**Kick-off: outdoor chassis for mowing-robot developers**

University labs and small robotics firms write mowing, mapping and navigation software but have no outdoor machine to run it on. We will build them a ROS mowing robot chassis: wheeled, driven, with computer and sensors, and ready for a cutter that they add later. We plan 300 a year.

**Targets**
- Size: at most 560 long, 540 wide and 420 mm high, to fit a car boot.
- Mass: at most 16 kg with battery, for one person to lift.
- Payload: 10 kg on top, held against 100 N sideways.
- Speed: 1 m/s on level grass, empty.
- Slopes: 15° up and down, with payload.
- Turns on the spot within a 950 mm circle.
- Ground clearance of 50 mm under the body; rolls over 10 mm path edges.
- Two hours of mapping on level grass per charge.
- Light rain, wet grass, 0 to 40 °C. No hosing.
- A hand-operated stop cuts the drives and leaves the computer running.

**Must fit**
- Computer: 85 x 56 mm, four M2.5 on 58 x 49, 5 V 3 A.
- Lidar: 79 mm across, 42 high, three M3 on a 49 mm circle. It must see ahead and to both sides.
- Depth camera: 100 x 27 x 24 mm, two M3 45 apart, tilt set by hand.
- Existing dock: two contacts 44 mm apart, 118 above ground, 25.6 V 3 A. The system runs at 22.4 V nominal.
- Cutter module: 180 mm disc, four M5 on 70 x 36 round a 44 mm opening.

**Cost**
Works cost below €1,300 each, and no more than €15,000 for tooling. Processes and suppliers are open.

## Design

Positions are from the drive axle (y = 0, front towards −y), the centre plane (x = 0) and the ground (z = 0).

**1. What the lawn asks of it**

I plan on 14 kg, so 24 kg or 235 N laden.
- Climbing 15° laden takes 235 × sin 15° = 61 N, plus about 14 N of rolling drag (coefficient 0.06, assumed). On 90 mm wheels that is 75 × 0.09 / 2 = 3.4 N m a wheel.
- For one wheel I take half the laden weight, 118 N, and 0.6 × 118 = 71 N sideways at the ground.
- The payload pushes the deck sideways with 100 N.

**2. Two driven wheels behind, two castors in front**

Four driven wheels would hold better downhill, but they scrub the turf in every turn and cost two more gearmotors of 0.94 kg each. Two driven wheels turn the robot about the middle of their axle. The farthest point is a castor tyre, 325.5 + 102.9 = 428.4 mm out, so the circle is 857 mm.

The castors are bought 125 mm units with a ball-bearing swivel and an M12 stem.

**3. A floor with a step**

The castor forks reach 143 mm up, so the front floor lies at 149. Carried on flat, that floor would leave the motors out in the grass. A flat floor at 60 would leave no room for the castors. The floor therefore steps down from 149 to 60 ahead of the axle. Screw heads bring the clearance under the body to 57 mm.

The cutter hangs from the high part at y = −130. Its disc clears the castors' swing by 209 − 90 − 103 = 16 mm; with the castors 15 mm further back it would be 4.

**4. A sheet-metal body, because of the tooling budget**

A moulded body would need a tool for a part some 440 x 336 x 208 mm, which would take the tooling money. I use 5052 aluminium, laser-cut and bent: 2 mm for walls and covers, 3 mm for floor and top frame. It welds well and stands wet grass under powder coat. Only rim and tyre get moulds; two foam parts need simple cutting dies.

Floor and frame stop on pins and tabs, so the welder needs no large fixture. Short lands touch the walls for stitching. Beside each castor the land is 110 mm long, because the motors at their limit can push one castor against a kerb with 2 × 4 / 0.09 = 89 N, if the tyres grip, 86.5 mm below the floor. That is 7.7 N m. A 5 mm doubler spreads it. The land ends where the wall begins to round the corner, so its middle lies 15 mm behind the castor's stem, towards the trailing wheel.

**5. Wheels that do not hang on the gearbox**

Each wheel has a 24 V, 60 W motor with a 27:1 planetary gearbox, rated 3.7 N m against the 3.4 needed. That covers a drag coefficient of up to (82 − 61) / 235 = 0.09, so the drag has to be measured on grass before release. At 22.4 V it turns some 109 rpm, or 1.0 m/s. The driver limits each motor to 3.8 A, about 4 N m. Full push then tips the laden robot with 89 × 0.26 = 23 N m, against 235 × 0.14 = 33 N m that holds it down (centre of mass estimated). At 4.7 A it would be 29 N m, too near.

Each gearmotor with encoder is 130 mm long. Two in line leave 64 mm between their tails.

A wheel straight on the gearbox shaft would be cheaper. It would load the gearbox's bearing with 118 × 0.048 + 71 × 0.09 = 12 N m. Instead:
- A turned 6061 housing outside the wall holds two sealed 6903 bearings, 13 mm between centres, and a shaft seal.
- The outer bearing sees 331 + 492 = 823 N, against a static rating of about 2.5 kN.
- A 303 stainless hub runs in them. The gearbox shaft floats in its keyed bore and gives only torque.
- A 4 mm steel bracket joins gearbox, wall, housing and floor. One 25 mm bore centres both gearbox and housing.

The rim is moulded ASA. Five screws clamp it through steel sleeves, so the plastic does not creep under them. The tyre is natural rubber with two staggered rows of 20 lugs.

**6. The lidar goes under the payload deck**

On top of the deck, on its 30 mm stand, the lidar would reach 366 + 72 = 438 mm, over the limit, and would look into the payload. Under the deck its top is at 340 and the roof's underside at 364. The side windows run from 305 to 341, past the whole scanning hood. Ahead it looks over the camera, which reaches 311 mm, or 314 tilted. The hood begins at 311, so the beam's height is still to be checked. The deck's legs still shade narrow sectors.

The deck is one 2 mm blank. Ribs, flanges and gussets stiffen its legs. Four M5 clinch nuts in its roof, on 200 x 100 mm, hold the payload, as friction cannot hold 98 N against 100 N sideways.

The camera sits on two friction hinges in front.

**7. Power that one button can cut**

- A 22.4 V, 6 Ah lithium iron phosphate pack gives 134 Wh. It is strapped to a tray that draws out at the rear.
- Worst current is 7.6 A drives + 3 cutter + 1.3 converter + 1 options + 0.1 relay coils = 13 A, of the pack's 15 A.
- The stop button drops both motor relays and blocks the bridges' commands. The 5 V converter stays on.
- A stopped motor is switched across 1 ohm, so it brakes without supply.
- Controller, driver board, computer and converter sit on one carrier on four rubber mounts.
- Dock contacts and charge socket each have their own diode, so neither is live from inside.

**8. Leads**

Looms run in five clips along the side walls. Lidar and camera leads enter through one slit grommet. Leads to pack, rear cover and top plate are 150 mm longer than their runs, so these can be laid aside. No lead crosses a wheel or swivel.

**Making**
- Laser and brake: body, deck, brackets, tray, runner and stands.
- Turning: housings, hubs, bearing spacers and dock contacts.
- Milling: light diffusers and dock block.
- Moulding: rims and tyres, 600 a year each.
- Steel-rule die: cover seals and sensor gaskets.
- Bought: gearmotors, castors, bearings, pack, sensors, computer, switches and fasteners.

**Assembly**
1. Weld pins and studs to the shell. Bring the floor in from below and the frame from above; weld, then coat.
2. Bring each gearmotor on its bracket in through the open rear and bolt it down. Add housing and hub from outside.
3. Fit doubler, mounts, castors, cutter blanking plate, wheels and battery runner.
4. Fit ultrasonic sensors and lights from inside, then lower in the board carrier.
5. Stick on gasket and seals. Slide in the battery, then fit the rear cover.
6. Plug in the top plate with lidar and camera, screw it down and add the deck.

For service, the pack comes out after the rear cover's five screws and two in the tray.

**Check against the brief**
- Size: met. 497 x 477.5 x 366 mm, of 560 x 540 x 420; about 515 long with aerials raised.
- Mass: 14 kg estimated; to be weighed.
- Payload and 100 N sideways: to be tested. The roof's four nuts take 100 / 4 = 25 N each, which is little for an M5 screw. For the deck itself I expect some 2 mm of sway and yielding from about 150 N, a modest reserve.
- Speed: 1.0 m/s by calculation, to be tested on grass. Laden or in reverse, the firmware holds it to 0.5 m/s.
- Slopes: **missed both ways**. The motors could climb 15° laden if the drag stays under 0.09, but the descent sets the limit. Going down at 9° the drive wheels carry only about 31% of the weight, and 0.6 × 0.31 = 0.19 is little above tan 9° = 0.16; at 10° the grip is used up. The working limits are 9° laden and 13° empty, and the firmware refuses steeper ground. They assume a grip of 0.6; 9° laden needs 0.16 / 0.31 = 0.52, and wet grass may give less. Grip must be measured there and the firmware's limits lowered to suit.
- Turning circle: met, 857 mm of 950.
- Ground clearance: met under the body, 57 mm against 50. The castor forks reach down to 17.5 mm beside their tyres.
- 10 mm edges: to be tested at speed. From a standstill, laden and square on, the castors need about 70 N, nearly all of the 76 N that the tyres can grip, so it needs a run-up. At 1 m/s I expect some 60 MPa in the floor's welds, which yield at about 80. Their fatigue over many edges is not yet worked out and must be.
- Two hours: to be tested. Up to 1.3 × 22.4 = 29 W for the electronics and an estimated 16 W for the drives give 134 / 45 = 3 h.
- Rain and 0 to 40 °C: to be tested. The body is splash-proof and drained, not sealed.
- Stop: met by the circuit. The right aerial folds inwards, as folded outwards it would cover the button. Its socket is turned to suit before the nut is tightened, and thread lock keeps the aerial so.
- Computer, lidar, camera, dock and cutter interfaces: met in size and place, with M2.5 on 58 x 49 mm, M3 on a 49 mm circle, M3 45 apart, contacts 44 apart at 118, and M5 on 70 x 36 round a 44 mm opening. A full charge through the dock's diode is to be tested. The disc has 16 mm to the castors and must run lower than 67 mm to pass under the low floor. A guard round it: **missed**.
- Cost and tooling: not costed. Sheet metal, bought castors and only two moulded parts serve them. Prices for parts, labour, moulds and dies must be added up against €1,300 and €15,000 before release.
- Holding brake: **missed**. On its working slopes the stopped robot creeps at under 0.1 m/s, so it must be parked on the level.

**Next**

None of this is in the model that follows; all three hold up its release.

1. In place of the 1 ohm, which would add to it and could tip the robot in reverse, give each motor a spring-applied brake of about 4 N m at the wheel; laden and nose uphill on 15° it needs 61 × 0.09 / 2 = 2.7. A brake at most 16 mm long is still to be found, as the second motor takes 32 of the 64 mm between the tails to get its shaft into the wall. The pack has 15 − 13 = 2 A left for both brakes.
2. Put a guard skirt round the cutter's disc. The disc's height has to be set first: the skirt must reach below the blades, yet stay 50 mm off the ground, pass under the low floor and fit into the 16 mm beside the castors.
3. Above 9°, back down: at 15° the castors, trailing uphill, then carry (0.14 − 0.26 × tan 15°) / 0.345 = 20%, and 0.6 × 0.8 = 0.48 exceeds tan 15° = 0.27. Rear sensors and a tipping test come first.

design.py (build123d, millimetres) builds the pieces and their assembly, and ends with product, the parts list, where each made piece names the folder of its shop programs. Its other words: bodies: what moves as one, the first standing still; joins: how the copies of a body hold; joints: a tree, each at 0 in the pose drawn; holds_by: the pair that keeps a setting, or hand, or load; rolls: how it runs on the floor; cables: drawn only; order: each copy with the way it comes from, and how far; show: about six seconds of the product at work; along: threaded on before the wire is fixed; carries: the load of its use; yearly: how many are made in a year; spec: the ratings, loads, sizes and flows of such a product; drives: what moves each axis; tools: tool points with their payload. Part 1 of 3:

FILE: design.py
"""Mowing robot developer chassis: two driven rear wheels, two castors, welded aluminium body.

The drive axle lies on y = 0, the front faces -y and the robot's left is +x.
"""
import math

from build123d import *

LENGTH, WIDTH, HEIGHT = 497, 477.5, 366
TYRE_R = 90
AXLE_Z = TYRE_R

# Sheet and holes
SHEET, PLATE = 2, 3  # inside bend radii equal the thickness
CLEAR = {2.5: 2.7, 3: 3.4, 4: 4.5, 5: 5.5}  # clearance hole for each screw
PITCH = {2.5: 0.45, 3: 0.5, 4: 0.7, 5: 0.8}
CLINCH = {3: (4.2, 6.3, 1.5), 4: (5.4, 7.9, 2), 5: (6.4, 8.7, 2)}  # self-clinching nuts: hole, body, height
WELD_GAP, SEAM = 0.5, 0.6

# Shell
BODY_X, FRONT_Y, BACK_Y, TOP_Z = 168, -386, 53, 268
INNER_X = BODY_X - SHEET
CORNER_R, SHOULDER_R = 40, 55
SKIRT_Z, KEEL_Z = 146, 60
STEP_TOP_Y, STEP_FOOT_Y = -95, -70
SONAR_Z, SONAR_FRONT_X, SONAR_SIDE_Y = 211, 63.5, -296
SONAR_PITCH, SONAR_HEAD_D = 35, 20
SONAR_STUDS, SONAR_DEPTH, SONAR_EAR = [(-s * SONAR_PITCH / 2, s * 22) for s in (1, -1)], 13, 5
SONAR_BODY, SONAR_GASKET, SONAR_GASKET_SET = (63, 28), 2, 1.4  # foam, free and squeezed
LIGHT_Y, LIGHT_Z, LIGHT_L, LIGHT_H = -154.5, 227, 161, 13
LIGHT_STUDS, LIGHT_SPACER = 176, 3
DIFFUSER_HOLE, LIGHT_BOARD_HOLE = 4, 3.7  # wide, for the scatter of welded studs
DIFFUSER = (188, 22, 3)  # flange behind the wall
STUD_RECESS = (5.5, 1.3)  # room for a weld stud's flange
LEDGE_X, LEDGE_Y, LEDGE_RELIEF, LEDGE_PIN = 118, -65, (7, 3), (3, 8)  # weld pins on which floor and top frame stop for welding
WELD_LAND_L, WELD_LAND_X, WELD_LAND_Y = 25, 70, (-300, -165, -38)  # lands on their edges, against which the walls are clamped and stitched; the rolled corners keep the gap
CASTOR_LAND_Y, CASTOR_LAND_L = -289.5, 110  # the floor's land beside each castor, welded from end to end; it stops short of the rolled corners
KEEL_TAB_Y, TAB_PLAY = (20, 40), 0.2  # the floor's tabs, in notches of the shell behind the wheels

# Floor
FLOOR_Z, FLOOR_STEP_Y, RAMP_TOP, RAMP_FOOT_Y = 149, -90, (-70, 77), -16
FLOOR_TOP = FLOOR_Z + PLATE
FLOOR_LIP_Z = 86
DRAINS, DRAIN_D = [(150, -5), (-150, -5), (0, 35)], 5
CUTTER_Y, CUTTER_D, CUTTER_HOLES, CUTTER_PLATE = -130, 44, (70, 36), (90, 62)  # a cutter unit hangs here, its 180 disc clear of the castors' swing
DOUBLER = (310, 60, 5)
DOUBLER_SCREWS = [(x, 0) for x in (-143, -60, 60, 143)]

# Top frame, top plate and rear cover
GASKET, GASKET_SET = 3, 2  # foam, free and squeezed
FRAME_POST_D = 7.1  # clinch standoffs stand up through the foam, and the screws clamp on them
FRAME_TOP = TOP_Z - SHEET - GASKET_SET
FRAME_W, FRAME_REAR = 24, (-50, 0)
FRAME_NOTCH = (120, 12)  # clears the camera's screws
SEAM_Y = -24
REAR_ROW_Y = -38
LID_SCREWS = [(s * x, y) for x, y in ((91, -372), (154, -125)) for s in (1, -1)] + [(0, REAR_ROW_Y)]  # all but the front pair
DECK_SCREWS = [(s * x, y) for x, y in ((154, -332), (140, REAR_ROW_Y)) for s in (1, -1)]  # the rear pair stands clear of roof and flanges
COVER_SCREWS = [(s * 78, -11) for s in (1, -1)]
CABLE_HOLE_Y, CABLE_HOLE_D = -218, 25
PORT_Y, PORT_D = -172, 25
RTK_AT, RTK_PITCH = (61, -280), 17  # spare holes for a satellite receiver
SPARE_HOLES = [(14, -79, 12), (-9, -83, 6), (20, -142, 3.2)]
PATCH, PATCHES = (46, 30, 1), [RTK_AT, (4, -80), SPARE_HOLES[2][:2]]  # close the spare holes from below
LEAD_D, LEAD_PITCH = 3, 10  # the leads of lidar and camera in their grommet
COVER_Y, COVER_KNEE_Y, COVER_SLOPE, COVER_RADII = 52, 11.5, 40, (16, 23)  # the flat slope seats stop button and aerials
COVER_FOOT_SCREWS, COVER_FOOT_Z = (-130, 0, 130), 77
COVER_SEAL, COVER_SEAL_SET = 6, 4.4  # foam of square section, free and squeezed
AERIAL_X, AERIAL_DOWN, AERIAL_HOLE = 53, 20, 6.5  # DOWN: along the slope; the hole takes an RP-SMA bulkhead socket
STOP_X, STOP_DOWN, STOP_D = -103, 30, 16
SWITCH_AT, SWITCH_D = (128, 202), 23
FUSE_AT, FUSE_D = (128, 170), 15
SOCKET_AT, SOCKET_D = (-128, 186), 12
CAN_AT = (-128, 215)  # a GX12 socket with CAN and supply for options
DOCK_Z, DOCK_PITCH, DOCK_SCREWS = 118, 44, 88
DOCK_BLOCK, DOCK_BOSS = (102, 30, 8), (12, 4)
CONTACT_D, CONTACT_H, CONTACT_L = 22, 4, 26

# Deck
DECK_KNEE_Z, DECK_FRONT_Y, DECK_REAR_Y, DECK_TOP_Y = 292.5, -349, -12, (-302, -105)
DECK_FRONT_SLOPE, DECK_REAR_SLOPE = 59, 35
DECK_WINDOW_Z, DECK_WINDOW_Y = (305, 341), (-320, -148)  # lower front and upper rear corner
DECK_FLANGE, DECK_KNEE_R = 20, 15
DECK_LIP, DECK_LIP_SLOPE, DECK_EAR = 7, 80, (7, 24)  # the ears are deeper, to span the die
DECK_REAR_LIP = 10
DECK_RIB, DECK_RIB_AT = (6, 76), (15, 43)  # its middle: behind the front leg's edge, and up the leg from the knee
DECK_FOOT_W, DECK_FOOT_END_Y, DECK_NOTCH = 22, -131, 12
DECK_HEEL_W, DECK_GUSSET_Y = 37, -48  # the foot under the rear leg, and the gusset that stands on it
DECK_HOLE_Y, DECK_HOLE_D = -172, 24
PAYLOAD_HOLES = (200, 100)  # M5 nuts round the deck's hole, to which a payload is screwed

# Drive train
BRACKET_T = 4
GEARBOX_X = INNER_X - BRACKET_T
GEARBOX_D, GEARBOX_L, MOTOR_L, ENCODER_L = 42, 45, 67, 18
PILOT_D, PILOT_H, GEARBOX_PCD = 25, 1.5, 35  # 42 mm planetary gearbox nose, four M4
SHAFT_D, SHAFT_L, SHAFT_SHOULDER = 10, 29, 4
KEY_W, KEY_L, KEY_Z, KEY_SUNK, KEYWAY_TO = 3, 16, 17, 1.8, 6.4  # DIN 6885 A 3 x 3 x 16
BRACKET_R, BRACKET_FOOT_L, BRACKET_FOOT_Y = 30, 50, (11, 43)  # the foot lies behind the gearbox, so that its bend clears it
BRACKET_SCREWS = [(x, y) for x in (126, 148) for y in (19, 35)]
HOUSING_PCD, HOUSING_ANGLES = 50, (22, 158, 202, 338)
HOUSING_FLANGE_D, HOUSING_FLANGE, HOUSING_D, HOUSING_L = 60, 6, 38, 29
HOUSING_SPIGOT, HOUSING_RECESS, HOUSING_THROAT = 4, (8.5, 0.8), 22
HOUSING_BORE, HOUSING_RELIEF = 27, 0.5  # the shoulder touches the outer ring only
BEARING_D, BEARING_OD, BEARING_W = 17, 30, 7  # two 6903-2RS a wheel
BEARING_Z, BEARING_SPACER, END_FLOAT = 2, 6, 0.1
BEARING_STACK = 2 * BEARING_W + BEARING_SPACER
SPACER_D, SPACER_BORE, SPACER_EDGE = 21, 17.2, 0.3
JOURNAL_D, SEAT_D = BEARING_D + 0.005, BEARING_OD  # k5 for the rings that turn, a sliding H7 for those that stand
CIRCLIP_T, GROOVE_D, GROOVE_W = 1.2, 31.4, 1.3  # DIN 472 30 x 1.2
GROOVE_Z = BEARING_Z + BEARING_STACK + END_FLOAT
SNAP_GROOVE_D, SNAP_RING_D = 16.4, 19.9  # lugless snap ring SW 17 x 1.2, which passes the housing's throat
LAND_D, SEAL_W = 20, 5  # the hub's shoulder, on which the 20 x 30 x 5 seal runs
HUB_NOSE, HUB_NECK, HUB_L, HUB_D, HUB_PCD = 3, 31, 40, 34, 25  # NOSE: what stands beyond the inner bearing
HUB_SHOULDER = HUB_NOSE + BEARING_STACK
HUB_BORE = 10.05  # a greased sliding fit on the bought shaft, wide enough for the pilots' play
LEAD_IN, NOSE_R = (0.4, 1), 0.4  # of a bearing seat, radial and axial; radius at a shoulder
SHAFT_PLAY = 0.02  # comes off the diameter of whatever slides into a reamed hole

# Drive wheel; z = 0 is the middle of the tread
CROWN_Z, CROWN_R, RIM_FACE_Z = 28.75, 46, 24.25
WHEEL_X = WIDTH / 2 - CROWN_Z
RIM_R, RIM_RING_R, WELL_R, SPOKES = 77, 73, 17, 5
PETAL_NOSE, PETAL_NOSE_R, PETAL_FLANK_R, PETAL_FLANK_Y, SPOKE_W = 22.5, 16, 45, 26, 5.5
FORK_R, SLOT_R, SLOT_W = 43, (24, 38), 2.2
RIM_WALL, RIB_Z, WEB_Z, DRAFT, RIM_PLAY = 3, -12, (-3, 1), 0.7, 0.15
BARREL_R, BARREL_Z = 80.5, (-21, 20.5)
SLEEVE_D, SLEEVE_HOLE, WHEEL_RING_BORE = 6, 5.8, 16  # steel sleeves in the web take the wheel screws' clamp and drive the rim
TYRE_W, TREAD_R, LUGS, LUG_W, LUG_OVERLAP = 48, 85.5, 20, (9.5, 7), 1.5
TYRE_STRETCH = 0.7
WHEEL_TURN, LUG_TURN = 11, 2

# Castor: 5 inch shrouded unit with an M12 stem
CASTOR_R, CASTOR_X, TRAIL = 62.5, 115, 40
SWIVEL_Y = TYRE_R - LENGTH + CASTOR_R + TRAIL
CASTOR_W, CASTOR_CROWN, CASTOR_CORE_R = 38, 19, 42
CHEEK_R, CHEEK_X, CHEEK_RIB_X, FORK_GAP_X = 45, 26.5, 29, 21
FORK_TOP, FORK_FRONT, FORK_MOUTH_Z, FORK_BOSS_R, FORK_BOSS_Z = 143, -60, 132, 27.5, 109
CAP_D, CAP_X = 46, 33
STEM_D, STEM_L, CASTOR_AXLE_D = 12, 26, 8
SWIVEL_BEARING, ROLLER_BEARING = (STEM_D, 28, 16), (CASTOR_AXLE_D, 22, 7)  # a double-row bearing and two 608

# Battery
BATTERY, BATTERY_Y, BATTERY_LEAD_Y, BATTERY_PLAY = (177, 146, 42), -30, -52, 1
RUNNER_X, RUNNER_Y = (62, 128), (-124, 44)  # from the window out to where the hem begins; from the front to the legs' backs
RUNNER_BAR, RUNNER_HEM, RUNNER_LEG_W, RUNNER_FOOT_L = 30, 8, 50, 22
RUNNER_SCREWS = [(s * 100, -114) for s in (1, -1)]
LEG_X = RUNNER_X[0] + RUNNER_LEG_W / 2
LEG_SCREWS = [(s * LEG_X, 29) for s in (1, -1)]
TRAY_PLAY, TRAY_LIP, TRAY_EAR, TRAY_SCREW_Z = 0.3, (100, 18), (40, 24), 140
TRAY_Z = FLOOR_TOP + SHEET
STRAP_X, STRAP_W, STRAP_PLAY, STRAP_STUDS = 118, 60, 0.5, (218, 40)
PAD, PAD_SET = (160, 56, 6), 4
BATTERY_Z = TRAY_Z + PLATE

# Electronics
MOUNT_D, MOUNT_H = 15, 15
MOUNTS = [(s * x, y) for x, y in ((84, -344), (122, -140)) for s in (1, -1)]
CARRIER_Z = FLOOR_TOP + MOUNT_H
CARRIER_X, CARRIER_Y = (45, 96, 138), (-355, -268, -150, -130)
STANDOFF_D, STANDOFF_L, BOARD = 4.2, 10, 1.6
BOARD_Z = CARRIER_Z + STANDOFF_L
CONTROLLER, CONTROLLER_AT, BOARD_INSET = (130, 80), (0, -305), 4.5
DRIVER, DRIVER_AT = (110, 120), (75, -208)
LIGHT_BOARD, CHARGE_BOARD, CHARGE_BOARD_HOLE = (188, 20), (80, 36), 5.3
COMPUTER, COMPUTER_AT, COMPUTER_HOLES, COMPUTER_HOLES_Y = (56, 85), (-93, -200), (49, 58), 10  # RDK X3, four M2.5
COMPUTER_INLET_Y, COMPUTER_AERIALS = 31, [(6, 38), (-6, 38)]  # its USB-C supply socket and two U.FL sockets
CONVERTER, CONVERTER_AT, CONVERTER_HOLES = (46, 32, 18), (-25, -238), 56
# Sockets on each board: x, y, turn, ways
CONTROLLER_SOCKETS = {
    "J1": (-48, 32, 0, 2), "J2": (36.5, 32, 0, 13), "J3": (-10, 32, 0, 4), "J4": (10, 32, 0, 4),
    "J5": (38, -32, 0, 4), "J6": (-38, -32, 0, 4), "J7": (58, -16, 90, 4), "J8": (-58, -16, 90, 4),
    "J9": (58, 12, 90, 2), "J10": (-58, 12, 90, 2), "J11": (-30, 32, 0, 4), "J12": (14, -32, 0, 3)}
DRIVER_SOCKETS = {
    "J1": (48, 6, 270, 2), "J2": (35, -53, 0, 2), "J3": (-4.5, 53, 0, 2), "J4": (-39.5, 53, 0, 2),
    "J5": (-22, -53, 0, 13), "J6": (48, -20, 90, 3), "J7": (35, 53, 0, 2), "J8": (48, -38, 90, 2)}
CHARGE_SOCKETS = {"J1": (-7, 11, 0, 2), "J2": (-7, -11, 0, 2)}
LIGHT_SOCKET_X, LIGHT_SOCKET_Y = -70, 1.75
XH_PITCH, XH_PLUG = 2.5, (3.9, 7.5, 2.2)  # JST XH: the plug's depth and height, and how far above the board it stops
XT60, XT30, PH = (15.5, 8, 8), (10.2, 5.2, 8), (6.8, 4.5, 3)  # what stands out of the socket
XT60_SOCKET, XT30_SOCKET, PH_SOCKET = 15.6, 10.1, 5.7  # heights above their boards
USB_PLUG, USB_NOSE, PH_NOSE = (15, 7.4, 16), (12, 4.5, 9), (6.3, 3.4, 4.5)
USB_C_PLUG, USB_C_NOSE, USB_C_SOCKET = (12, 6.5, 12), (8.3, 2.5, 6.5), (9, 3.2, 7.3)
LOOM_X, LOOM_Z, LOOM_Y, CLIP_BORE = 155, 180, -62, 16  # the looms along the side walls
CLIPS = [(1, -78), (1, -122), (-1, -78), (-1, -160), (-1, -240)]  # side, y

# Lidar (LSLidar M10P) on its stand
LIDAR_Y, LIDAR_D, LIDAR_H, LIDAR_BASE_H = -279, 79, 42, 13
STAND_H, STAND_R, STAND_RING, STAND_LEG_W, STAND_BEND = 30, 37.5, 5.5, 8.5, 1.5
STAND_LEGS, STAND_SCREW_R = (60, 180, 300), 24.5

# Depth camera (Orbbec Gemini Pro) on two friction hinges
CAMERA, CAMERA_Y, CAMERA_Z = (100, 24, 27), -377, 297.5
CAMERA_WINDOW, CAMERA_SEAMS = (62, 16), (5, 19)
CAMERA_LENSES = [(-20, 0, 8), (-11.5, 0, 4.5), (-6, 2.8, 4), (-6, -2.8, 4), (0.5, 0, 7), (10.5, 0, 8.5), (20.5, 0, 8)]
CAMERA_SCREWS = 45
SHELF_T, SHELF_W, SHELF_L, SHELF_LIP, SHELF_TONGUE = 1.5, 77, 22, 5.5, (49, 9)
SHELF_Z = CAMERA_Z - CAMERA[2] / 2
TILT_Y, TILT_Z, BARREL_D = -369, 271.5, 6
HINGE_X, HINGE_LEAF_T, HINGE_FOOT_T, HINGE_LEAF_L = (17, 27.5, 37), 2, 3, 22
HINGE_SCREWS, CAMERA_SCREW_Y = (9, 17), 9  # behind the hinge's axis
HINGE_SCREW_X = (HINGE_X[1] + HINGE_X[2]) / 2

# Stop button and aerials
STOP_HEAD_D, STOP_HEAD_H, STOP_RISE, STOP_TRAVEL = 30, 10, 21, 4
AERIAL_RISE, AERIAL_L, AERIAL_D, AERIAL_TONGUE = 33, 87, 9, 3.5

UP, DOWN = (Align.CENTER, Align.CENTER, Align.MIN), (Align.CENTER, Align.CENTER, Align.MAX)


def polar(r, angle):
    return r * math.cos(math.radians(angle)), r * math.sin(math.radians(angle))


def tan(angle):
    return math.tan(math.radians(angle))


def grid(across, along):
    """The four corners of a rectangular hole pattern."""
    return [(sx * across / 2, sy * along / 2) for sx in (1, -1) for sy in (1, -1)]


def corners(size):
    """The screw holes of a board."""
    return grid(size[0] - 2 * BOARD_INSET, size[1] - 2 * BOARD_INSET)


def mirrored(half):
    """The corners of an outline that is symmetric about x = 0, from those of its right half."""
    return [*half, *((-x, *rest) for x, *rest in reversed(half))]


def outline(points):
    """A face through corners (x, y), or (x, y, radius) where they are rounded."""
    spots, ends, edges = [Vector(*p[:2]) for p in points], [], []
    for k, (point, spot) in enumerate(zip(points, spots)):
        if len(point) == 2:
            ends.append((spot, spot))
            continue
        back, on = (spots[k - 1] - spot).normalized(), (spots[(k + 1) % len(spots)] - spot).normalized()
        half = math.acos(back.dot(on)) / 2
        start, end = spot + back * (point[2] / math.tan(half)), spot + on * (point[2] / math.tan(half))
        edges.append(Edge.make_three_point_arc(start, spot + (back + on).normalized() * (point[2] / math.sin(half) - point[2]), end))
        ends.append((start, end))
    edges += [Edge.make_line(a[1], b[0]) for a, b in zip(ends, ends[1:] + ends[:1]) if (a[1] - b[0]).length > 1e-6]
    return Face(Wire(edges))


def bent(points, thickness):
    """The section of a bent sheet. The points run along one face with the metal on their left; a third number is an inside radius other than the thickness."""
    spots = [Vector(*p[:2]) for p in points]
    lefts = [Vector(0, 0, 1).cross(b - a).normalized() for a, b in zip(spots, spots[1:])]
    near, far = [], []
    for point, spot, before, after in zip(points, spots, lefts[:1] + lefts, lefts + lefts[-1:]):
        other = spot + (before + after) * (thickness / (1 + before.dot(after)))
        radius, turn = point[2] if len(point) > 2 else thickness, before.cross(after).Z
        radii = [(), ()] if abs(turn) < 1e-9 else [(radius + thickness * (turn > 0),), (radius + thickness * (turn < 0),)]
        near.append((spot.X, spot.Y, *radii[0]))
        far.append((other.X, other.Y, *radii[1]))
    return outline(near + far[::-1])


def facing(point, way, across=None):
    """A place whose z points the given way."""
    return Location(Plane(origin=point, x_dir=across or ((0, 1, 0) if way[0] else (1, 0, 0)), z_dir=way))


def on_slope(x, down):
    """A place on the rear cover's slope, its z pointing out."""
    y, z = polar(down, -COVER_SLOPE)
    return facing((x, COVER_KNEE_Y + y, TOP_Z + z), (0, *polar(1, 90 - COVER_SLOPE)))


def on_back(x, z):
    """A place on the rear cover's upright face, its z pointing out."""
    return facing((x, COVER_Y, z), (0, 1, 0))


def rim_of_body(inset):
    """The front corners of the body seen from above, so far inside its skin."""
    return [(s * (BODY_X - inset), FRONT_Y + inset, CORNER_R - inset) for s in (-1, 1)]


def weld_lands():
    """Where floor and top frame reach out to the shell's walls."""
    with BuildSketch() as lands:
        with Locations(*[(0, y) for y in WELD_LAND_Y]):
            Rectangle(2 * INNER_X, WELD_LAND_L)
        with Locations(*[(s * WELD_LAND_X, FRONT_Y + SHEET) for s in (1, -1)]):
            Rectangle(WELD_LAND_L, WELD_LAND_L, align=(Align.CENTER, Align.MIN))
    return lands.sketch


GEARBOX_SCREWS = [polar(GEARBOX_PCD / 2, a) for a in (45, 135, 225, 315)]
HOUSING_SCREWS = [polar(HOUSING_PCD / 2, a) for a in HOUSING_ANGLES]
WHEEL_SCREWS = [polar(HUB_PCD / 2, (k + 0.5) * 360 / SPOKES) for k in range(SPOKES)]
CUTTER_SCREWS = grid(*CUTTER_HOLES)
PAYLOAD_NUTS = [(x, DECK_HOLE_Y + y) for x, y in grid(*PAYLOAD_HOLES)]
FRONT_LEDGES, SIDE_LEDGES = [(s * LEDGE_X, FRONT_Y + SHEET) for s in (1, -1)], [(s * INNER_X, LEDGE_Y) for s in (1, -1)]
STAND_TABS = [polar(STAND_SCREW_R, a) for a in STAND_LEGS]
STAND_FEET = [polar(STAND_SCREW_R, a + 60) for a in STAND_LEGS]
FRAME_SCREWS = LID_SCREWS + COVER_SCREWS + DECK_SCREWS
CONTROLLER_POSTS = [(CONTROLLER_AT[0] + x, CONTROLLER_AT[1] + y) for x, y in corners(CONTROLLER)]
DRIVER_POSTS = [(DRIVER_AT[0] + y, DRIVER_AT[1] + x) for x, y in corners(DRIVER)]
COMPUTER_POSTS = [(COMPUTER_AT[0] + x, COMPUTER_AT[1] + COMPUTER_HOLES_Y + y) for x, y in grid(*COMPUTER_HOLES)]
CONVERTER_SCREWS = [(CONVERTER_AT[0] + s * CONVERTER_HOLES / 2, CONVERTER_AT[1]) for s in (1, -1)]
HINGE_FEET = [(s * HINGE_SCREW_X, TILT_Y + y) for y in HINGE_SCREWS for s in (1, -1)]


# Body

def make_shell():
    """Front and side walls, rolled from one blank."""
    inside = CORNER_R - SHEET
    with BuildPart() as shell:
        with BuildSketch(Plane.XY.offset(KEEL_Z)):
            add(bent([(-BODY_X, BACK_Y), (-BODY_X, FRONT_Y, inside), (BODY_X, FRONT_Y, inside), (BODY_X, BACK_Y)], SHEET))
        extrude(amount=TOP_Z - KEEL_Z)
        with BuildSketch(Plane.YZ):
            add(outline([(FRONT_Y - 1, TOP_Z), (FRONT_Y - 1, SKIRT_Z), (STEP_TOP_Y, SKIRT_Z, 5), (STEP_FOOT_Y, KEEL_Z, 5), (BACK_Y, KEEL_Z, 5), (BACK_Y, TOP_Z, SHOULDER_R)]))
        extrude(amount=BODY_X + 1, both=True, mode=Mode.INTERSECT)
        with BuildSketch(Plane.YZ):
            with Locations((SONAR_SIDE_Y, SONAR_Z)), GridLocations(SONAR_PITCH, 0, 2, 1):
                Circle(SONAR_HEAD_D / 2 + 0.3)
            with Locations((LIGHT_Y, LIGHT_Z)):
                Rectangle(LIGHT_L, LIGHT_H)
            with Locations((0, AXLE_Z)):  # way for the drive, with room for the gearbox's screw heads
                Circle(PILOT_D / 2 + 1.5)
                with Locations(*GEARBOX_SCREWS):
                    Circle(4.4)
                with Locations(*HOUSING_SCREWS):
                    Circle(CLEAR[4] / 2 + 0.25)
            with Locations((sum(KEEL_TAB_Y) / 2, KEEL_Z)):  # notch for the floor's tab
                Rectangle(KEEL_TAB_Y[1] - KEEL_TAB_Y[0] + TAB_PLAY, 2 * PLATE)
        extrude(amount=BODY_X + 1, both=True, mode=Mode.SUBTRACT)
        with BuildSketch(Plane.XZ.offset(-FRONT_Y)):
            with Locations((SONAR_FRONT_X, SONAR_Z), (-SONAR_FRONT_X, SONAR_Z)), GridLocations(SONAR_PITCH, 0, 2, 1):
                Circle(SONAR_HEAD_D / 2 + 0.3)
        extrude(amount=-SHEET, mode=Mode.SUBTRACT)
    return shell.part


def make_floor():
    """High over castors and cutter, low under the motors. It goes in from below, up to two pins in front and with its tabs into the shell's notches."""
    inset, back = SHEET + WELD_GAP, COVER_Y - SHEET
    with BuildPart() as floor:
        with BuildSketch(Plane.YZ):
            add(bent([(FRONT_Y, FLOOR_Z), (FLOOR_STEP_Y, FLOOR_Z), RAMP_TOP, (RAMP_FOOT_Y, KEEL_Z), (back, KEEL_Z), (back, FLOOR_LIP_Z)], PLATE))
        extrude(amount=BODY_X, both=True)
        with BuildSketch():
            add(outline([*rim_of_body(inset), (BODY_X - inset, BACK_Y), (inset - BODY_X, BACK_Y)]))
            add(weld_lands())
            with Locations((0, CASTOR_LAND_Y)):
                Rectangle(2 * INNER_X, CASTOR_LAND_L)
            with Locations((0, sum(KEEL_TAB_Y) / 2)):
                Rectangle(2 * BODY_X, KEEL_TAB_Y[1] - KEEL_TAB_Y[0])
            with Locations(*FRONT_LEDGES):
                Rectangle(*LEDGE_RELIEF, mode=Mode.SUBTRACT)
        extrude(amount=TOP_Z, mode=Mode.INTERSECT)
        with BuildSketch():  # all holes
            with Locations((0, SWIVEL_Y)):
                with GridLocations(2 * CASTOR_X, 0, 2, 1):
                    Circle(STEM_D / 2 + 0.25)
                with Locations(*DOUBLER_SCREWS):
                    Circle(CLEAR[5] / 2)
            with Locations((0, CUTTER_Y)):
                Circle(CUTTER_D / 2)
                with Locations(*CUTTER_SCREWS):
                    Circle(CLINCH[5][0] / 2)
            with Locations(*MOUNTS):
                Circle(CLEAR[4] / 2)
            with Locations(*RUNNER_SCREWS, *LEG_SCREWS):
                Circle(CLEAR[5] / 2)
            with Locations(*DRAINS):
                Circle(DRAIN_D / 2)
            with Locations(*mirrored(BRACKET_SCREWS)):
                Circle(CLEAR[5] / 2 + 0.25)
        extrude(amount=TOP_Z, mode=Mode.SUBTRACT)
        with BuildSketch(Plane.XZ.offset(-back)):
            with Locations(*[(x, COVER_FOOT_Z) for x in COVER_FOOT_SCREWS]):
                Circle(CLINCH[4][0] / 2)
        extrude(amount=PLATE, mode=Mode.SUBTRACT)
    return floor.part


def frame_ring(inset, hole, *more):
    """The ledge round the body's top opening."""
    x, front, (notch_w, notch_l) = INNER_X - FRAME_W, FRONT_Y + SHEET + FRAME_W, FRAME_NOTCH
    with BuildSketch() as ring:
        add(outline([*rim_of_body(inset), (BODY_X - inset, FRAME_REAR[1]), (inset - BODY_X, FRAME_REAR[1])]))
        for sketch in more:
            add(sketch)
        add(outline(mirrored([(notch_w / 2, front - notch_l, 5), (notch_w / 2, front, 5), (x, front, 14), (x, FRAME_REAR[0], 14)])), mode=Mode.SUBTRACT)
        with Locations(*FRAME_SCREWS):
            Circle(hole / 2, mode=Mode.SUBTRACT)
    return ring.sketch


def make_top_frame():
    """It goes in from above and lies on four pins while it is welded."""
    with BuildPart() as frame:
        with BuildSketch():
            add(frame_ring(SHEET + WELD_GAP, FRAME_POST_D, weld_lands()))
            for ledges, turn in ((FRONT_LEDGES, 0), (SIDE_LEDGES, 90)):
                with Locations(*ledges):
                    Rectangle(*LEDGE_RELIEF, rotation=turn, mode=Mode.SUBTRACT)
        extrude(amount=PLATE)
    return frame.part


def make_top_gasket():
    """Soft closed-cell foam, self-adhesive. It keeps rain off the boards; the body as a whole is splash-proof and drained, not sealed."""
    with BuildPart() as gasket:
        extrude(frame_ring(SHEET + 1, FRAME_POST_D + 1), amount=GASKET)
    return gasket.part


def make_blanking_patch():
    """Self-adhesive; it is pierced or peeled off where an option is fitted."""
    with BuildPart() as patch:
        with BuildSketch():
            RectangleRounded(*PATCH[:2], 4)
        extrude(amount=PATCH[2])
    return patch.part


def make_top_plate():
    inset = SHEET + SEAM
    with BuildPart() as plate:
        with BuildSketch():
            add(outline([*rim_of_body(inset), (BODY_X - inset, SEAM_Y - SEAM, 1), (inset - BODY_X, SEAM_Y - SEAM, 1)]))
            with Locations(*LID_SCREWS, *DECK_SCREWS):
                Circle(CLEAR[4] / 2, mode=Mode.SUBTRACT)
            with Locations(*HINGE_FEET, *[(x, LIDAR_Y + y) for x, y in STAND_FEET]):
                Circle(CLEAR[3] / 2, mode=Mode.SUBTRACT)
            with Locations(RTK_AT), GridLocations(RTK_PITCH, RTK_PITCH, 2, 2):
                Circle(CLEAR[3] / 2, mode=Mode.SUBTRACT)
            for x, y, d in [(0, CABLE_HOLE_Y, CABLE_HOLE_D), (0, PORT_Y, PORT_D), *SPARE_HOLES]:
                with Locations((x, y)):
                    Circle(d / 2, mode=Mode.SUBTRACT)
        extrude(amount=SHEET)
    return plate.part


def cover_section(foot_z, front_y, inset, thickness):
    """A band that follows the rear cover, so far inside its skin."""
    lower_knee = TOP_Z - (COVER_Y - COVER_KNEE_Y) * tan(COVER_SLOPE) - inset * tan(45 - COVER_SLOPE / 2)
    upper_r, lower_r = (r + SHEET - inset - thickness for r in COVER_RADII)
    back, top = COVER_Y - inset, TOP_Z - inset
    return bent([(back, foot_z), (back, lower_knee, lower_r), (COVER_KNEE_Y - inset * tan(COVER_SLOPE / 2), top, upper_r), (front_y, top)], thickness)


def make_rear_cover():
    with BuildPart() as cover:
        with BuildSketch(Plane.YZ):
            add(cover_section(KEEL_Z, SEAM_Y, 0, SHEET))
        extrude(amount=INNER_X - SEAM, both=True)
        holes = [(Location((x, y, TOP_Z)), CLEAR[4]) for x, y in COVER_SCREWS]
        holes += [(on_slope(s * AERIAL_X, AERIAL_DOWN), AERIAL_HOLE) for s in (1, -1)] + [(on_slope(STOP_X, STOP_DOWN), STOP_D + 0.2)]
        holes += [(on_back(*SWITCH_AT), SWITCH_D), (on_back(*FUSE_AT), FUSE_D + 0.2), *((on_back(*at), SOCKET_D + 0.2) for at in (SOCKET_AT, CAN_AT))]
        holes += [(on_back(x, COVER_FOOT_Z), CLEAR[5]) for x in COVER_FOOT_SCREWS]
        holes += [(on_back(s * pitch / 2, DOCK_Z), d) for pitch, d in ((DOCK_PITCH, DOCK_BOSS[0] + 0.5), (DOCK_SCREWS, CLINCH[4][0])) for s in (1, -1)]
        for place, d in holes:
            with Locations(place):
                Cylinder(d / 2, 3 * SHEET, mode=Mode.SUBTRACT)
    return cover.part


def make_cover_seal():
    """Closed-cell foam, stuck to a side wall from the top frame down to the floor's lip: it shuts the rear cover's seam and leads the rain on down. x, y are the body's y, z."""
    with BuildPart() as seal:
        with BuildSketch():
            add(cover_section(FLOOR_LIP_Z, FRAME_REAR[1], SHEET + COVER_SEAL_SET - COVER_SEAL, COVER_SEAL))
        extrude(amount=COVER_SEAL)
    return seal.part


def make_deck():
    """Roof, two windowed sides and feet from one blank; lips and flanges on the rear legs stiffen it. z = 0 is the underside of the feet."""
    high, knee, bend = HEIGHT - TOP_Z, DECK_KNEE_Z - TOP_Z, 2 * SHEET
    rear = Plane((0, DECK_REAR_Y, knee), x_dir=(-1, 0, 0), z_dir=(0, *polar(1, 180 - DECK_REAR_SLOPE)))  # z up the leg, y into it

    def on_leg(up, inward):
        point = rear.from_local_coords((0, inward, up))
        return point.Y, point.Z

    brow, nape = DECK_TOP_Y
    roof_y = brow + bend * tan(DECK_LIP_SLOPE / 2), nape - bend
    leg_top = DECK_FRONT_Y + (high - 1 - knee) / tan(DECK_FRONT_SLOPE), high - 1
    run, slit = (roof_y[1] - on_leg(0, bend)[0]) / rear.z_dir.Y, 10
    relief = [(slit, 0), (slit, bend + 1), (slit + SHEET, bend + 1), (slit + SHEET, bend)]  # frees the flange's bend
    (sill, head), (window_front, window_rear) = [z - TOP_Z for z in DECK_WINDOW_Z], DECK_WINDOW_Y
    with BuildPart() as deck:
        with BuildSketch(Plane.YZ.offset(INNER_X)):  # side
            add(outline([(DECK_FRONT_Y, bend), (DECK_REAR_Y, bend), (DECK_REAR_Y, knee, DECK_KNEE_R),
                         *(on_leg(*p) for p in relief), on_leg(run, bend), (roof_y[1], high - bend),
                         (roof_y[0] - SHEET, high - bend), (roof_y[0] - SHEET, leg_top[1], 1), (*leg_top, 3), (DECK_FRONT_Y, knee, DECK_KNEE_R)]))
            add(outline([(window_front, sill, 1), (window_rear + (head - sill) / tan(DECK_REAR_SLOPE), sill, 5), (window_rear, head, 2),
                         (window_front + (head - sill) / tan(DECK_FRONT_SLOPE), head, 2)]), mode=Mode.SUBTRACT)
        extrude(amount=SHEET)
        for start, end, width in ((DECK_FRONT_Y, DECK_FOOT_END_Y, DECK_FOOT_W), (DECK_FOOT_END_Y + DECK_NOTCH, DECK_REAR_Y, DECK_HEEL_W)):  # feet, with a lid screw in the notch between them
            with BuildSketch(Plane.XZ.offset(-start)):
                add(bent([(BODY_X - width, 0), (BODY_X, 0), (BODY_X, bend)], SHEET))
            extrude(amount=start - end)
        with BuildSketch(rear.offset(slit + SHEET)):  # flange on the rear leg
            add(bent([(-BODY_X, bend), (-BODY_X, 0), (DECK_FLANGE - BODY_X, 0)], SHEET))
        extrude(amount=run - 3 - slit - SHEET)
        mirror(about=Plane.YZ)
        with BuildSketch(Plane.XZ.offset(-roof_y[0])):  # roof
            add(bent([(BODY_X, high - bend), (BODY_X, high), (-BODY_X, high), (-BODY_X, high - bend)], SHEET))
        extrude(amount=roof_y[0] - roof_y[1])
        lip_x = BODY_X - bend - 0.5
        for start, length in ((0, DECK_LIP), (lip_x - DECK_EAR[0], DECK_EAR[1])):  # front lip and its ears
            y, z = polar(length, 180 + DECK_LIP_SLOPE)
            with BuildSketch(Plane.YZ.offset(start), Plane.YZ.offset(-lip_x)):
                add(bent([(roof_y[0], high), (brow, high), (brow + y, high + z)], SHEET))
            extrude(amount=lip_x - start)
        fillet(deck.edges().filter_by(lambda e: abs(e.length - SHEET) < 0.01 and (e.center() - Vector(e.center().X, brow + y, high + z)).length < SHEET), 2)
        with BuildSketch(Plane.YZ):  # rear lip
            add(bent([(nape, high - DECK_REAR_LIP), (nape, high), (roof_y[1], high)], SHEET))
        extrude(amount=BODY_X - DECK_FLANGE - 0.5, both=True)
        with Locations(*DECK_SCREWS):
            Cylinder(CLEAR[5] / 2, SHEET, align=UP, mode=Mode.SUBTRACT)
        with Locations((0, DECK_HOLE_Y, high)):
            Cylinder(DECK_HOLE_D / 2, SHEET, align=DOWN, mode=Mode.SUBTRACT)
        with Locations(*[(x, y, high) for x, y in PAYLOAD_NUTS]):
            Cylinder(CLINCH[5][0] / 2, SHEET, align=DOWN, mode=Mode.SUBTRACT)
    return deck.part


def make_deck_rib():
    """Stands on edge inside a front leg of the deck; x = 0 is the welded edge."""
    width, length = DECK_RIB
    with BuildPart() as rib:
        with BuildSketch():
            add(outline([(0, -length / 2), (width, -length / 2, 3), (width, length / 2, 3), (0, length / 2)]))
        extrude(amount=SHEET / 2, both=True)
    return rib.part


def make_deck_gusset():
    """Ties the flange of a rear leg to its foot, beside the screw. x = 0 lies on the deck's side and y = 0 on the foot; two corners are cut for the bends."""
    high = DECK_KNEE_Z - TOP_Z - SHEET + (DECK_REAR_Y - DECK_GUSSET_Y - SHEET / 2) * tan(DECK_REAR_SLOPE) - SHEET / polar(1, DECK_REAR_SLOPE)[0]
    sole, head, cut = DECK_HEEL_W - SHEET - 1, DECK_FLANGE - SHEET - 1, SHEET + 1
    with BuildPart() as gusset:
        with BuildSketch():
            add(outline([(cut, 0), (sole, 0), (sole, cut), (head, high), (cut, high), (0, high - cut), (0, cut)]))
        extrude(amount=SHEET / 2, both=True)
    return gusset.part


def make_castor_doubler():
    with BuildPart() as doubler:
        with BuildSketch():
            RectangleRounded(*DOUBLER[:2], 10)
            with GridLocations(2 * CASTOR_X, 0, 2, 1):
                Circle(STEM_D / 2 + 0.25, mode=Mode.SUBTRACT)
            with Locations(*DOUBLER_SCREWS):
                Circle(CLINCH[5][0] / 2, mode=Mode.SUBTRACT)
        extrude(amount=DOUBLER[2])
    return doubler.part


def make_cutter_plate():
    with BuildPart() as plate:
        with BuildSketch():
            RectangleRounded(*CUTTER_PLATE, 8)
            with Locations(*CUTTER_SCREWS):
                Circle(CLEAR[5] / 2, mode=Mode.SUBTRACT)
        extrude(amount=SHEET)
    return plate.part


# Drive

def make_left_motor_bracket():
    """The origin is on the motor's axis, on the face that lies against the wall."""
    sole, (near, far) = KEEL_Z + PLATE - AXLE_Z, BRACKET_FOOT_Y
    root = sole + 2 * BRACKET_T
    with BuildPart() as bracket:
        with BuildSketch(Plane.XZ.offset(-near)):
            add(bent([(-BRACKET_FOOT_L, sole), (0, sole), (0, root)], BRACKET_T))
        extrude(amount=near - far)
        with BuildSketch(Plane.YZ):
            add(outline([(far, root), (far, BRACKET_R, 20), (-BRACKET_R, BRACKET_R, 20), (-BRACKET_R, root, 8)]))
            Circle(PILOT_D / 2, mode=Mode.SUBTRACT)
            with Locations(*GEARBOX_SCREWS):
                Circle(CLEAR[4] / 2, mode=Mode.SUBTRACT)
            with Locations(*HOUSING_SCREWS):
                Circle(4 / 2, mode=Mode.SUBTRACT)  # M4
        extrude(amount=-BRACKET_T)
        with Locations(*[(x - INNER_X, y, sole) for x, y in BRACKET_SCREWS]):
            Cylinder(CLINCH[5][0] / 2, BRACKET_T, align=UP, mode=Mode.SUBTRACT)
    return bracket.part


def make_right_motor_bracket():
    with BuildPart() as bracket:
        add(make_left_motor_bracket())
        mirror(about=Plane.YZ, mode=Mode.REPLACE)
    return bracket.part


def make_bearing_housing():
    """z = 0 lies on the wall; the spigot centres in the motor bracket. Both bearings slide in between shoulder and circlip. The throat passes a sleeve that backs their inner rings while the hub is pressed in, and then the snap ring."""
    spigot, flange, barrel, seat = (PILOT_D - SHAFT_PLAY) / 2, HOUSING_FLANGE_D / 2, HOUSING_D / 2, SEAT_D / 2
    groove, (recess_d, recess) = GROOVE_Z, HOUSING_RECESS
    with BuildPart() as housing:
        with BuildSketch(Plane.XZ):
            add(outline([(HOUSING_THROAT / 2, -HOUSING_SPIGOT), (spigot - 0.3, -HOUSING_SPIGOT), (spigot, 0.3 - HOUSING_SPIGOT), (spigot, 0, NOSE_R),
                         (flange, 0), (flange, HOUSING_FLANGE - 0.5), (flange - 0.5, HOUSING_FLANGE), (barrel, HOUSING_FLANGE, NOSE_R), (barrel, HOUSING_L - 1), (barrel - 1, HOUSING_L),
                         (seat + LEAD_IN[0], HOUSING_L), (seat, HOUSING_L - LEAD_IN[1]), (seat, groove + GROOVE_W), (GROOVE_D / 2, groove + GROOVE_W), (GROOVE_D / 2, groove), (seat, groove),
                         (seat, BEARING_Z), (HOUSING_BORE / 2, BEARING_Z), (HOUSING_BORE / 2, BEARING_Z - HOUSING_RELIEF), (HOUSING_THROAT / 2, BEARING_Z - HOUSING_RELIEF)]))
        revolve(axis=Axis.Z)
        with Locations(*HOUSING_SCREWS):
            Cylinder(CLEAR[4] / 2, HOUSING_FLANGE, align=UP, mode=Mode.SUBTRACT)
        with Locations(*GEARBOX_SCREWS):  # room for the heads of the gearbox's screws
            Cylinder(recess_d / 2, recess, align=UP, mode=Mode.SUBTRACT)
    return housing.part


def make_hub():
    """Runs in the housing's two bearings, between its shoulder and a snap ring; the head is the rim's pilot. The gearbox's shaft floats in the keyed bore and gives only torque."""
    bore, journal, land, head, groove = HUB_BORE / 2, JOURNAL_D / 2, LAND_D / 2, HUB_D / 2, SNAP_GROOVE_D / 2
    with BuildPart() as hub:
        with BuildSketch(Plane.XZ):
            add(outline([(bore + 0.3, 0), (journal - LEAD_IN[0], 0), (journal, LEAD_IN[1]), (journal, HUB_SHOULDER), (land - LEAD_IN[0], HUB_SHOULDER), (land, HUB_SHOULDER + LEAD_IN[1]),
                         (land, HUB_NECK, NOSE_R), (head - 0.5, HUB_NECK), (head, HUB_NECK + 0.5), (head, HUB_L - 1), (head - 1, HUB_L), (bore, HUB_L), (bore, 0.3)]))
            with Locations((groove, HUB_NOSE), (groove, HUB_SHOULDER)):  # the snap ring's groove, and the relief at the shoulder
                Rectangle(land - groove, GROOVE_W, align=(Align.MIN, Align.MAX), mode=Mode.SUBTRACT)
        revolve(axis=Axis.Z)
        Box(KEYWAY_TO, KEY_W, HUB_L, align=(Align.MIN, Align.CENTER, Align.MIN), mode=Mode.SUBTRACT)
        with Locations(*[(x, y, HUB_NECK) for x, y in WHEEL_SCREWS]):
            Cylinder(4 / 2, HUB_L - HUB_NECK, align=UP, mode=Mode.SUBTRACT)  # M4
    return hub.part


def make_bearing_spacer():
    """Keeps the inner rings apart."""
    with BuildPart() as spacer:
        Cylinder(SPACER_D / 2, BEARING_SPACER, align=UP)
        Cylinder(SPACER_BORE / 2, BEARING_SPACER, align=UP, mode=Mode.SUBTRACT)
        chamfer(spacer.edges().filter_by(GeomType.CIRCLE), SPACER_EDGE)
    return spacer.part


def petal(grow):
    """One of the rim's five windows, along +x, grown all round; it runs on past the ring."""
    nose_x, nose_r, flank_r = PETAL_NOSE + PETAL_NOSE_R, PETAL_NOSE_R + grow, PETAL_FLANK_R + grow
    lean = math.degrees(math.asin(PETAL_FLANK_Y / (PETAL_FLANK_R - PETAL_NOSE_R)))
    centre = Vector(nose_x, 0) + Vector(polar(PETAL_FLANK_R - PETAL_NOSE_R, -lean))
    start, crest, end = (centre + Vector(polar(flank_r, a)) for a in (180 - lean, 90, 46))
    with BuildSketch() as window:
        with BuildLine():
            for s in (1, -1):
                ThreePointArc(*((p.X, s * p.Y) for p in (start, crest, end)))
            ThreePointArc((start.X, start.Y), (nose_x - nose_r, 0), (start.X, -start.Y))
            Line((end.X, end.Y), (end.X, -end.Y))
        make_face()
    return window.sketch.face()


def rim_face(drop, edge, sole):
    """All that lies under the rim's crowned face, lowered by drop, out to the radius edge."""
    with BuildPart() as crown:
        with BuildSketch(Plane.XZ):
            with BuildLine():
                ThreePointArc((WELL_R, RIM_FACE_Z + 0.5 - drop), (CROWN_R, CROWN_Z - drop), (RIM_R, RIM_FACE_Z - drop))
                Polyline((RIM_R, RIM_FACE_Z - drop), (RIM_R, sole), (0, sole), (0, RIM_FACE_Z + 0.5 - drop), (WELL_R, RIM_FACE_Z + 0.5 - drop))
            make_face()
            Polygon((0, sole), (edge + (2 * CROWN_Z - sole) * tan(DRAFT), sole), (edge, 2 * CROWN_Z), (0, 2 * CROWN_Z), align=None, mode=Mode.INTERSECT)
        revolve(axis=Axis.Z)
    return crown.part


def rim_well():
    """The well in the middle of the wheel, down to the web."""
    with BuildPart() as well:
        with Locations((0, 0, WEB_Z[1])):
            Cone(WELL_R - (CROWN_Z - WEB_Z[1]) * tan(DRAFT), WELL_R, CROWN_Z - WEB_Z[1], align=UP)
    return well.part


def make_rim():
    """A crowned face with five forked spokes over ribs, hub tube and barrel. The web closes the hub's bore. All behind the face draws to the back."""
    (back, step), lean, deep = BARREL_Z, tan(DRAFT), CROWN_Z - RIB_Z
    taper, inside, pilot = (step - back) * lean, BARREL_R - RIM_WALL - 0.2, HUB_D / 2 + RIM_PLAY
    with BuildSketch() as windows:
        with PolarLocations(0, SPOKES):
            add(petal(0))
        Circle(RIM_RING_R, mode=Mode.INTERSECT)
    with BuildSketch() as forks:
        with PolarLocations(0, SPOKES, 180 / SPOKES):
            add(outline([(FORK_R - 0.5, 0, 1.5), (2 * FORK_R, -FORK_R * 1.2), (2 * FORK_R, FORK_R * 1.2)]))
        with PolarLocations(0, SPOKES):
            add(petal(SPOKE_W), mode=Mode.SUBTRACT)
        Circle(RIM_RING_R, mode=Mode.INTERSECT)
        with PolarLocations(sum(SLOT_R) / 2, SPOKES, 180 / SPOKES):
            SlotOverall(SLOT_R[1] - SLOT_R[0], SLOT_W)
    with BuildPart() as rib:
        loft([Pos(0, 0, CROWN_Z) * petal(RIM_WALL + 1.3), Pos(0, 0, RIB_Z) * petal(RIM_WALL + 1.3 - deep * lean)], ruled=True)
        loft([Pos(0, 0, CROWN_Z) * petal(1), Pos(0, 0, RIB_Z) * petal(1 + deep * lean)], ruled=True, mode=Mode.SUBTRACT)
        add(rim_face(RIM_WALL / 2, RIM_R - 1.5, step - 1).fuse(Solid.make_cylinder(inside + 1.2, step - 1 - RIB_Z, Plane.XY.offset(RIB_Z))), mode=Mode.INTERSECT)
    with BuildPart() as rim:
        add(rim_face(0, RIM_R, step))
        add(rim_face(RIM_WALL, RIM_RING_R + 0.4, back), mode=Mode.SUBTRACT)
        with BuildSketch(Plane.XZ):  # barrel and hub tube
            add(outline([(RIM_RING_R + 1.2, step), (RIM_RING_R + 1.4, step - RIM_WALL + 0.5), (inside, step - RIM_WALL + 0.5), (inside + taper, back), (BARREL_R - taper, back), (BARREL_R, step)]))
            add(outline([(0, RIM_FACE_Z - 1), (0, WEB_Z[0]), (pilot, WEB_Z[0]), (pilot + 0.15, RIB_Z + 0.5), (pilot + 0.65, RIB_Z),
                         (WELL_R + RIM_WALL - 0.3, RIB_Z), (WELL_R + RIM_WALL + 0.2, RIM_FACE_Z - 1)]))
        revolve(axis=Axis.Z)
        with PolarLocations(0, SPOKES):
            add(rib.part)
        add(rim_well(), mode=Mode.SUBTRACT)
        for cut in (windows, forks):
            extrude(Pos(0, 0, step + 0.2) * cut.sketch, amount=CROWN_Z, dir=(0, 0, 1), mode=Mode.SUBTRACT)
        with Locations(*[(x, y, WEB_Z[0]) for x, y in WHEEL_SCREWS]):
            Cylinder(SLEEVE_HOLE / 2, WEB_Z[1] - WEB_Z[0], align=UP, mode=Mode.SUBTRACT)
    return rim.part


def tyre_tread():
    """The tyre's outside: two staggered rows of lugs on a round-shouldered band."""
    half, (root, tip) = TYRE_W / 2, LUG_W
    with BuildPart() as lug:
        with BuildSketch(Plane.XY.offset(-LUG_OVERLAP)):
            Polygon((TREAD_R - 2, -root / 2 - 0.5), (TYRE_R + 0.5, -tip / 2), (TYRE_R + 0.5, tip / 2), (TREAD_R - 2, root / 2 + 0.5), align=None)
        extrude(amount=half + LUG_OVERLAP)
        with BuildSketch(Plane.XZ):
            add(outline([(0, -half), (TYRE_R, -half), (TYRE_R, half - 3.5), (TREAD_R + 1.5, half - 0.5), (0, half - 0.5)]))
        revolve(axis=Axis.Z, mode=Mode.INTERSECT)
    with BuildPart() as tread:
        Cylinder(TREAD_R, TYRE_W)
        fillet(tread.edges().filter_by(GeomType.CIRCLE), 1.5)
        with PolarLocations(0, LUGS):
            add(lug.part)
        with PolarLocations(0, LUGS, 180 / LUGS):
            add(lug.part, rotation=(180, 0, 0))
    return tread.part


def make_tyre():
    """Stretched over the rim's barrel up to its lip, and bonded."""
    (back, step), seat = BARREL_Z, BARREL_R - TYRE_STRETCH
    with BuildPart() as tyre:
        add(tyre_tread())
        with BuildSketch(Plane.XZ):
            add(outline([(0, -TYRE_W / 2), (seat + 1, -TYRE_W / 2), (seat, back), (seat, step), (RIM_R, step), (RIM_R, TYRE_W / 2), (0, TYRE_W / 2)]))
        revolve(axis=Axis.Z, mode=Mode.SUBTRACT)
    return tyre.part


def make_wheel_ring():
    """Is screwed down on the five sleeves, and so holds the rim's web without crushing it."""
    with BuildPart() as ring:
        with BuildSketch():
            Circle(WELL_R - 0.7)
            Circle(WHEEL_RING_BORE / 2, mode=Mode.SUBTRACT)
            with Locations(*WHEEL_SCREWS):
                Circle(CLEAR[4] / 2, mode=Mode.SUBTRACT)
        extrude(amount=SHEET)
    return ring.part

# Battery and board mounts

def make_battery_runner():
    """Stays in the body, on the high floor in front and on two legs behind; the tray slides in its open hems. z = 0 is its underside."""
    (inner, outer), (front, back), bend = RUNNER_X, RUNNER_Y, 2 * SHEET
    sole, nose, leg, end = KEEL_Z + PLATE - FLOOR_TOP, BATTERY_Y - BATTERY[1] / 2, inner + RUNNER_LEG_W, back - bend - SHEET
    with BuildPart() as runner:
        with BuildSketch():
            add(outline(mirrored([(inner, end - RUNNER_BAR, 10), (inner, front, 5), (outer - SHEET, front, 5), (outer - SHEET, nose), (outer, nose), (outer, end),
                                  (leg, end), (leg, back - bend), (inner, back - bend), (inner, end)])))
            with Locations(*RUNNER_SCREWS):
                Circle(CLINCH[4][0] / 2, mode=Mode.SUBTRACT)
        extrude(amount=SHEET)
        with BuildSketch(Plane.XZ.offset(-nose)):  # hems
            with Locations((outer, bend)):
                Circle(bend)
                Circle(SHEET, mode=Mode.SUBTRACT)
                Rectangle(bend, 2 * bend, align=(Align.MAX, Align.CENTER), mode=Mode.SUBTRACT)
            with Locations((outer, 2 * bend)):
                Rectangle(RUNNER_HEM, SHEET, align=(Align.MAX, Align.MAX))
            mirror(about=Plane.YZ)
        extrude(amount=nose - end)
        with BuildSketch(Plane.YZ.offset(inner), Plane.YZ.offset(-leg)):  # legs
            add(bent([(back - RUNNER_FOOT_L, sole), (back, sole), (back, SHEET), (back - bend, SHEET)], SHEET))
        extrude(amount=RUNNER_LEG_W)
        with Locations(*[(x, y, sole) for x, y in LEG_SCREWS], *[facing((x, back, TRAY_SCREW_Z - FLOOR_TOP), (0, -1, 0)) for x, _ in LEG_SCREWS]):
            Cylinder(CLINCH[4][0] / 2, SHEET, align=UP, mode=Mode.SUBTRACT)
    return runner.part


def make_battery_tray():
    """A drawer: with the two screws out of its ears it draws straight out at the rear, and the runner's hems keep it from tipping. z = 0 is its underside."""
    (lip_w, lip_h), (ear_w, ear_h), bend = TRAY_LIP, TRAY_EAR, 2 * PLATE
    side, nose, back = RUNNER_X[1] - TRAY_PLAY, BATTERY_Y - BATTERY[1] / 2 - BATTERY_PLAY + PLATE, RUNNER_Y[1]
    ear, root = LEG_X - ear_w / 2, back - PLATE
    with BuildPart() as tray:
        with BuildSketch():
            add(outline(mirrored([(lip_w / 2, nose), (lip_w / 2, nose + PLATE), (side - 3, nose + PLATE), (side, nose + 15), (side, root - PLATE, 3), (ear + ear_w, root - PLATE),
                                  (ear + ear_w, root), (ear, root), (ear, root - PLATE), (lip_w / 2, root - PLATE), (lip_w / 2, root)])))
            with Locations((0, BATTERY_Y)), GridLocations(*STRAP_STUDS, 2, 2):
                Circle(4 / 2, mode=Mode.SUBTRACT)  # flush clinch studs
        extrude(amount=PLATE)
        with BuildSketch(Plane.YZ):  # lips ahead of and behind the pack
            add(bent([(nose - bend, lip_h), (nose - bend, 0), (nose, 0)], PLATE))
            add(bent([(root, 0), (back + PLATE, 0), (back + PLATE, lip_h)], PLATE))
        extrude(amount=lip_w / 2, both=True)
        with BuildSketch(Plane.YZ.offset(ear), Plane.YZ.offset(-ear - ear_w)):  # ears
            add(bent([(back + PLATE, -ear_h), (back + PLATE, PLATE), (root, PLATE)], PLATE))
        extrude(amount=ear_w)
        with Locations(*[facing((x, back, TRAY_SCREW_Z - TRAY_Z), (0, 1, 0)) for x, _ in LEG_SCREWS]):
            Cylinder(CLEAR[5] / 2, PLATE, align=UP, mode=Mode.SUBTRACT)
    return tray.part


def make_battery_strap():
    x, high = BATTERY[0] / 2 + STRAP_PLAY, BATTERY[2] + PAD_SET
    with BuildPart() as strap:
        with BuildSketch(Plane.XZ):
            add(bent([(-STRAP_X, 0), (-x, 0), (-x, high), (x, high), (x, 0), (STRAP_X, 0)], PLATE))
        extrude(amount=STRAP_W / 2, both=True)
        with GridLocations(*STRAP_STUDS, 2, 2):
            Cylinder(CLEAR[5] / 2, PLATE, align=UP, mode=Mode.SUBTRACT)
    return strap.part


def make_battery_pad():
    with BuildPart() as pad:
        with BuildSketch():
            RectangleRounded(*PAD[:2], 4)
        extrude(amount=PAD[2])
    return pad.part


def make_board_carrier():
    """Its bay leaves the way free for a cutter's leads, and its shoulders the castor nuts."""
    (bay, nose, wing), (front, shoulder, bay_y, back) = CARRIER_X, CARRIER_Y
    with BuildPart() as carrier:
        with BuildSketch():
            add(outline(mirrored([(nose, front, 8), (nose, shoulder, 8), (wing, shoulder, 8), (wing, back, 8), (bay, back, 8), (bay, bay_y, 8)])))
            for holes, d in ((MOUNTS, CLEAR[4]), (CONTROLLER_POSTS + DRIVER_POSTS + COMPUTER_POSTS, STANDOFF_D), (CONVERTER_SCREWS, CLINCH[3][0])):
                with Locations(*holes):
                    Circle(d / 2, mode=Mode.SUBTRACT)
        extrude(amount=SHEET)
    return carrier.part


def bare_board(size, holes, hole=3.2):
    with BuildPart() as board:
        with BuildSketch():
            RectangleRounded(*size, 3)
            with Locations(*holes):
                Circle(hole / 2, mode=Mode.SUBTRACT)
        extrude(amount=BOARD)
    return board.part


def make_controller_board():
    return bare_board(CONTROLLER, corners(CONTROLLER))


def make_driver_board():
    return bare_board(DRIVER, corners(DRIVER))


def make_light_board():
    return bare_board(LIGHT_BOARD, [(s * LIGHT_STUDS / 2, 0) for s in (1, -1)], LIGHT_BOARD_HOLE)


def make_charge_board():
    """Clamped between two nuts on each dock contact, so that no plastic lies in the electrical joint."""
    return bare_board(CHARGE_BOARD, [(s * DOCK_PITCH / 2, 0) for s in (1, -1)], CHARGE_BOARD_HOLE)


# Sensor mounts, light and dock

def make_diffuser():
    """z = 0 lies on the inside of the wall; the tongue fills the window, bedded in clear silicone."""
    with BuildPart() as diffuser:
        Box(*DIFFUSER, align=DOWN)
        Box(LIGHT_L - SEAM, LIGHT_H - SEAM, SHEET, align=UP)
        with GridLocations(LIGHT_STUDS, 0, 2, 1):
            Cylinder(DIFFUSER_HOLE / 2, DIFFUSER[2], align=DOWN, mode=Mode.SUBTRACT)
            Cylinder(STUD_RECESS[0] / 2, STUD_RECESS[1], align=DOWN, mode=Mode.SUBTRACT)
    return diffuser.part


def make_sonar_gasket():
    """Closed-cell foam round both heads of an ultrasonic sensor."""
    with BuildPart() as gasket:
        with BuildSketch():
            SlotOverall(*SONAR_BODY)
            with GridLocations(SONAR_PITCH, 0, 2, 1):
                Circle(SONAR_HEAD_D / 2, mode=Mode.SUBTRACT)
        extrude(amount=SONAR_GASKET)
    return gasket.part


def make_lidar_stand():
    """A ring with three legs bent up from its rim and turned in under the lidar."""
    ring = STAND_R - PLATE - STAND_BEND
    with BuildPart() as leg:
        with BuildSketch(Plane.XZ):
            add(bent([(ring - 2, 0), (STAND_R, 0, STAND_BEND), (STAND_R, STAND_H, STAND_BEND), (STAND_SCREW_R - 5, STAND_H)], PLATE))
        extrude(amount=STAND_LEG_W / 2, both=True)
        with Locations((STAND_SCREW_R, 0, STAND_H)):
            Cylinder(CLEAR[3] / 2, PLATE, align=DOWN, mode=Mode.SUBTRACT)
    with BuildPart() as stand:
        with BuildSketch():
            Circle(ring)
            Circle(ring - STAND_RING, mode=Mode.SUBTRACT)
            with PolarLocations(STAND_SCREW_R + 1.5, 3, STAND_LEGS[0] + 60):
                SlotOverall(12, 9)
            with Locations(*STAND_FEET):
                Circle(3 / 2, mode=Mode.SUBTRACT)  # M3
        extrude(amount=PLATE)
        with PolarLocations(0, 3, STAND_LEGS[0]):
            add(leg.part)
    return stand.part


def make_camera_bracket():
    """A shelf with a stepped front lip; the origin is its upper front edge."""
    with BuildPart() as bracket:
        for width, drop in ((SHELF_W, SHELF_LIP), SHELF_TONGUE):
            with BuildSketch(Plane.YZ):
                add(bent([(SHELF_L, 0), (0, 0), (0, -drop)], SHELF_T))
            extrude(amount=width / 2, both=True)
        with Locations((0, TILT_Y + CAMERA_SCREW_Y - CAMERA_Y)), GridLocations(CAMERA_SCREWS, 0, 2, 1):
            Cylinder(CLEAR[3] / 2, SHELF_T, align=DOWN, mode=Mode.SUBTRACT)
    return bracket.part
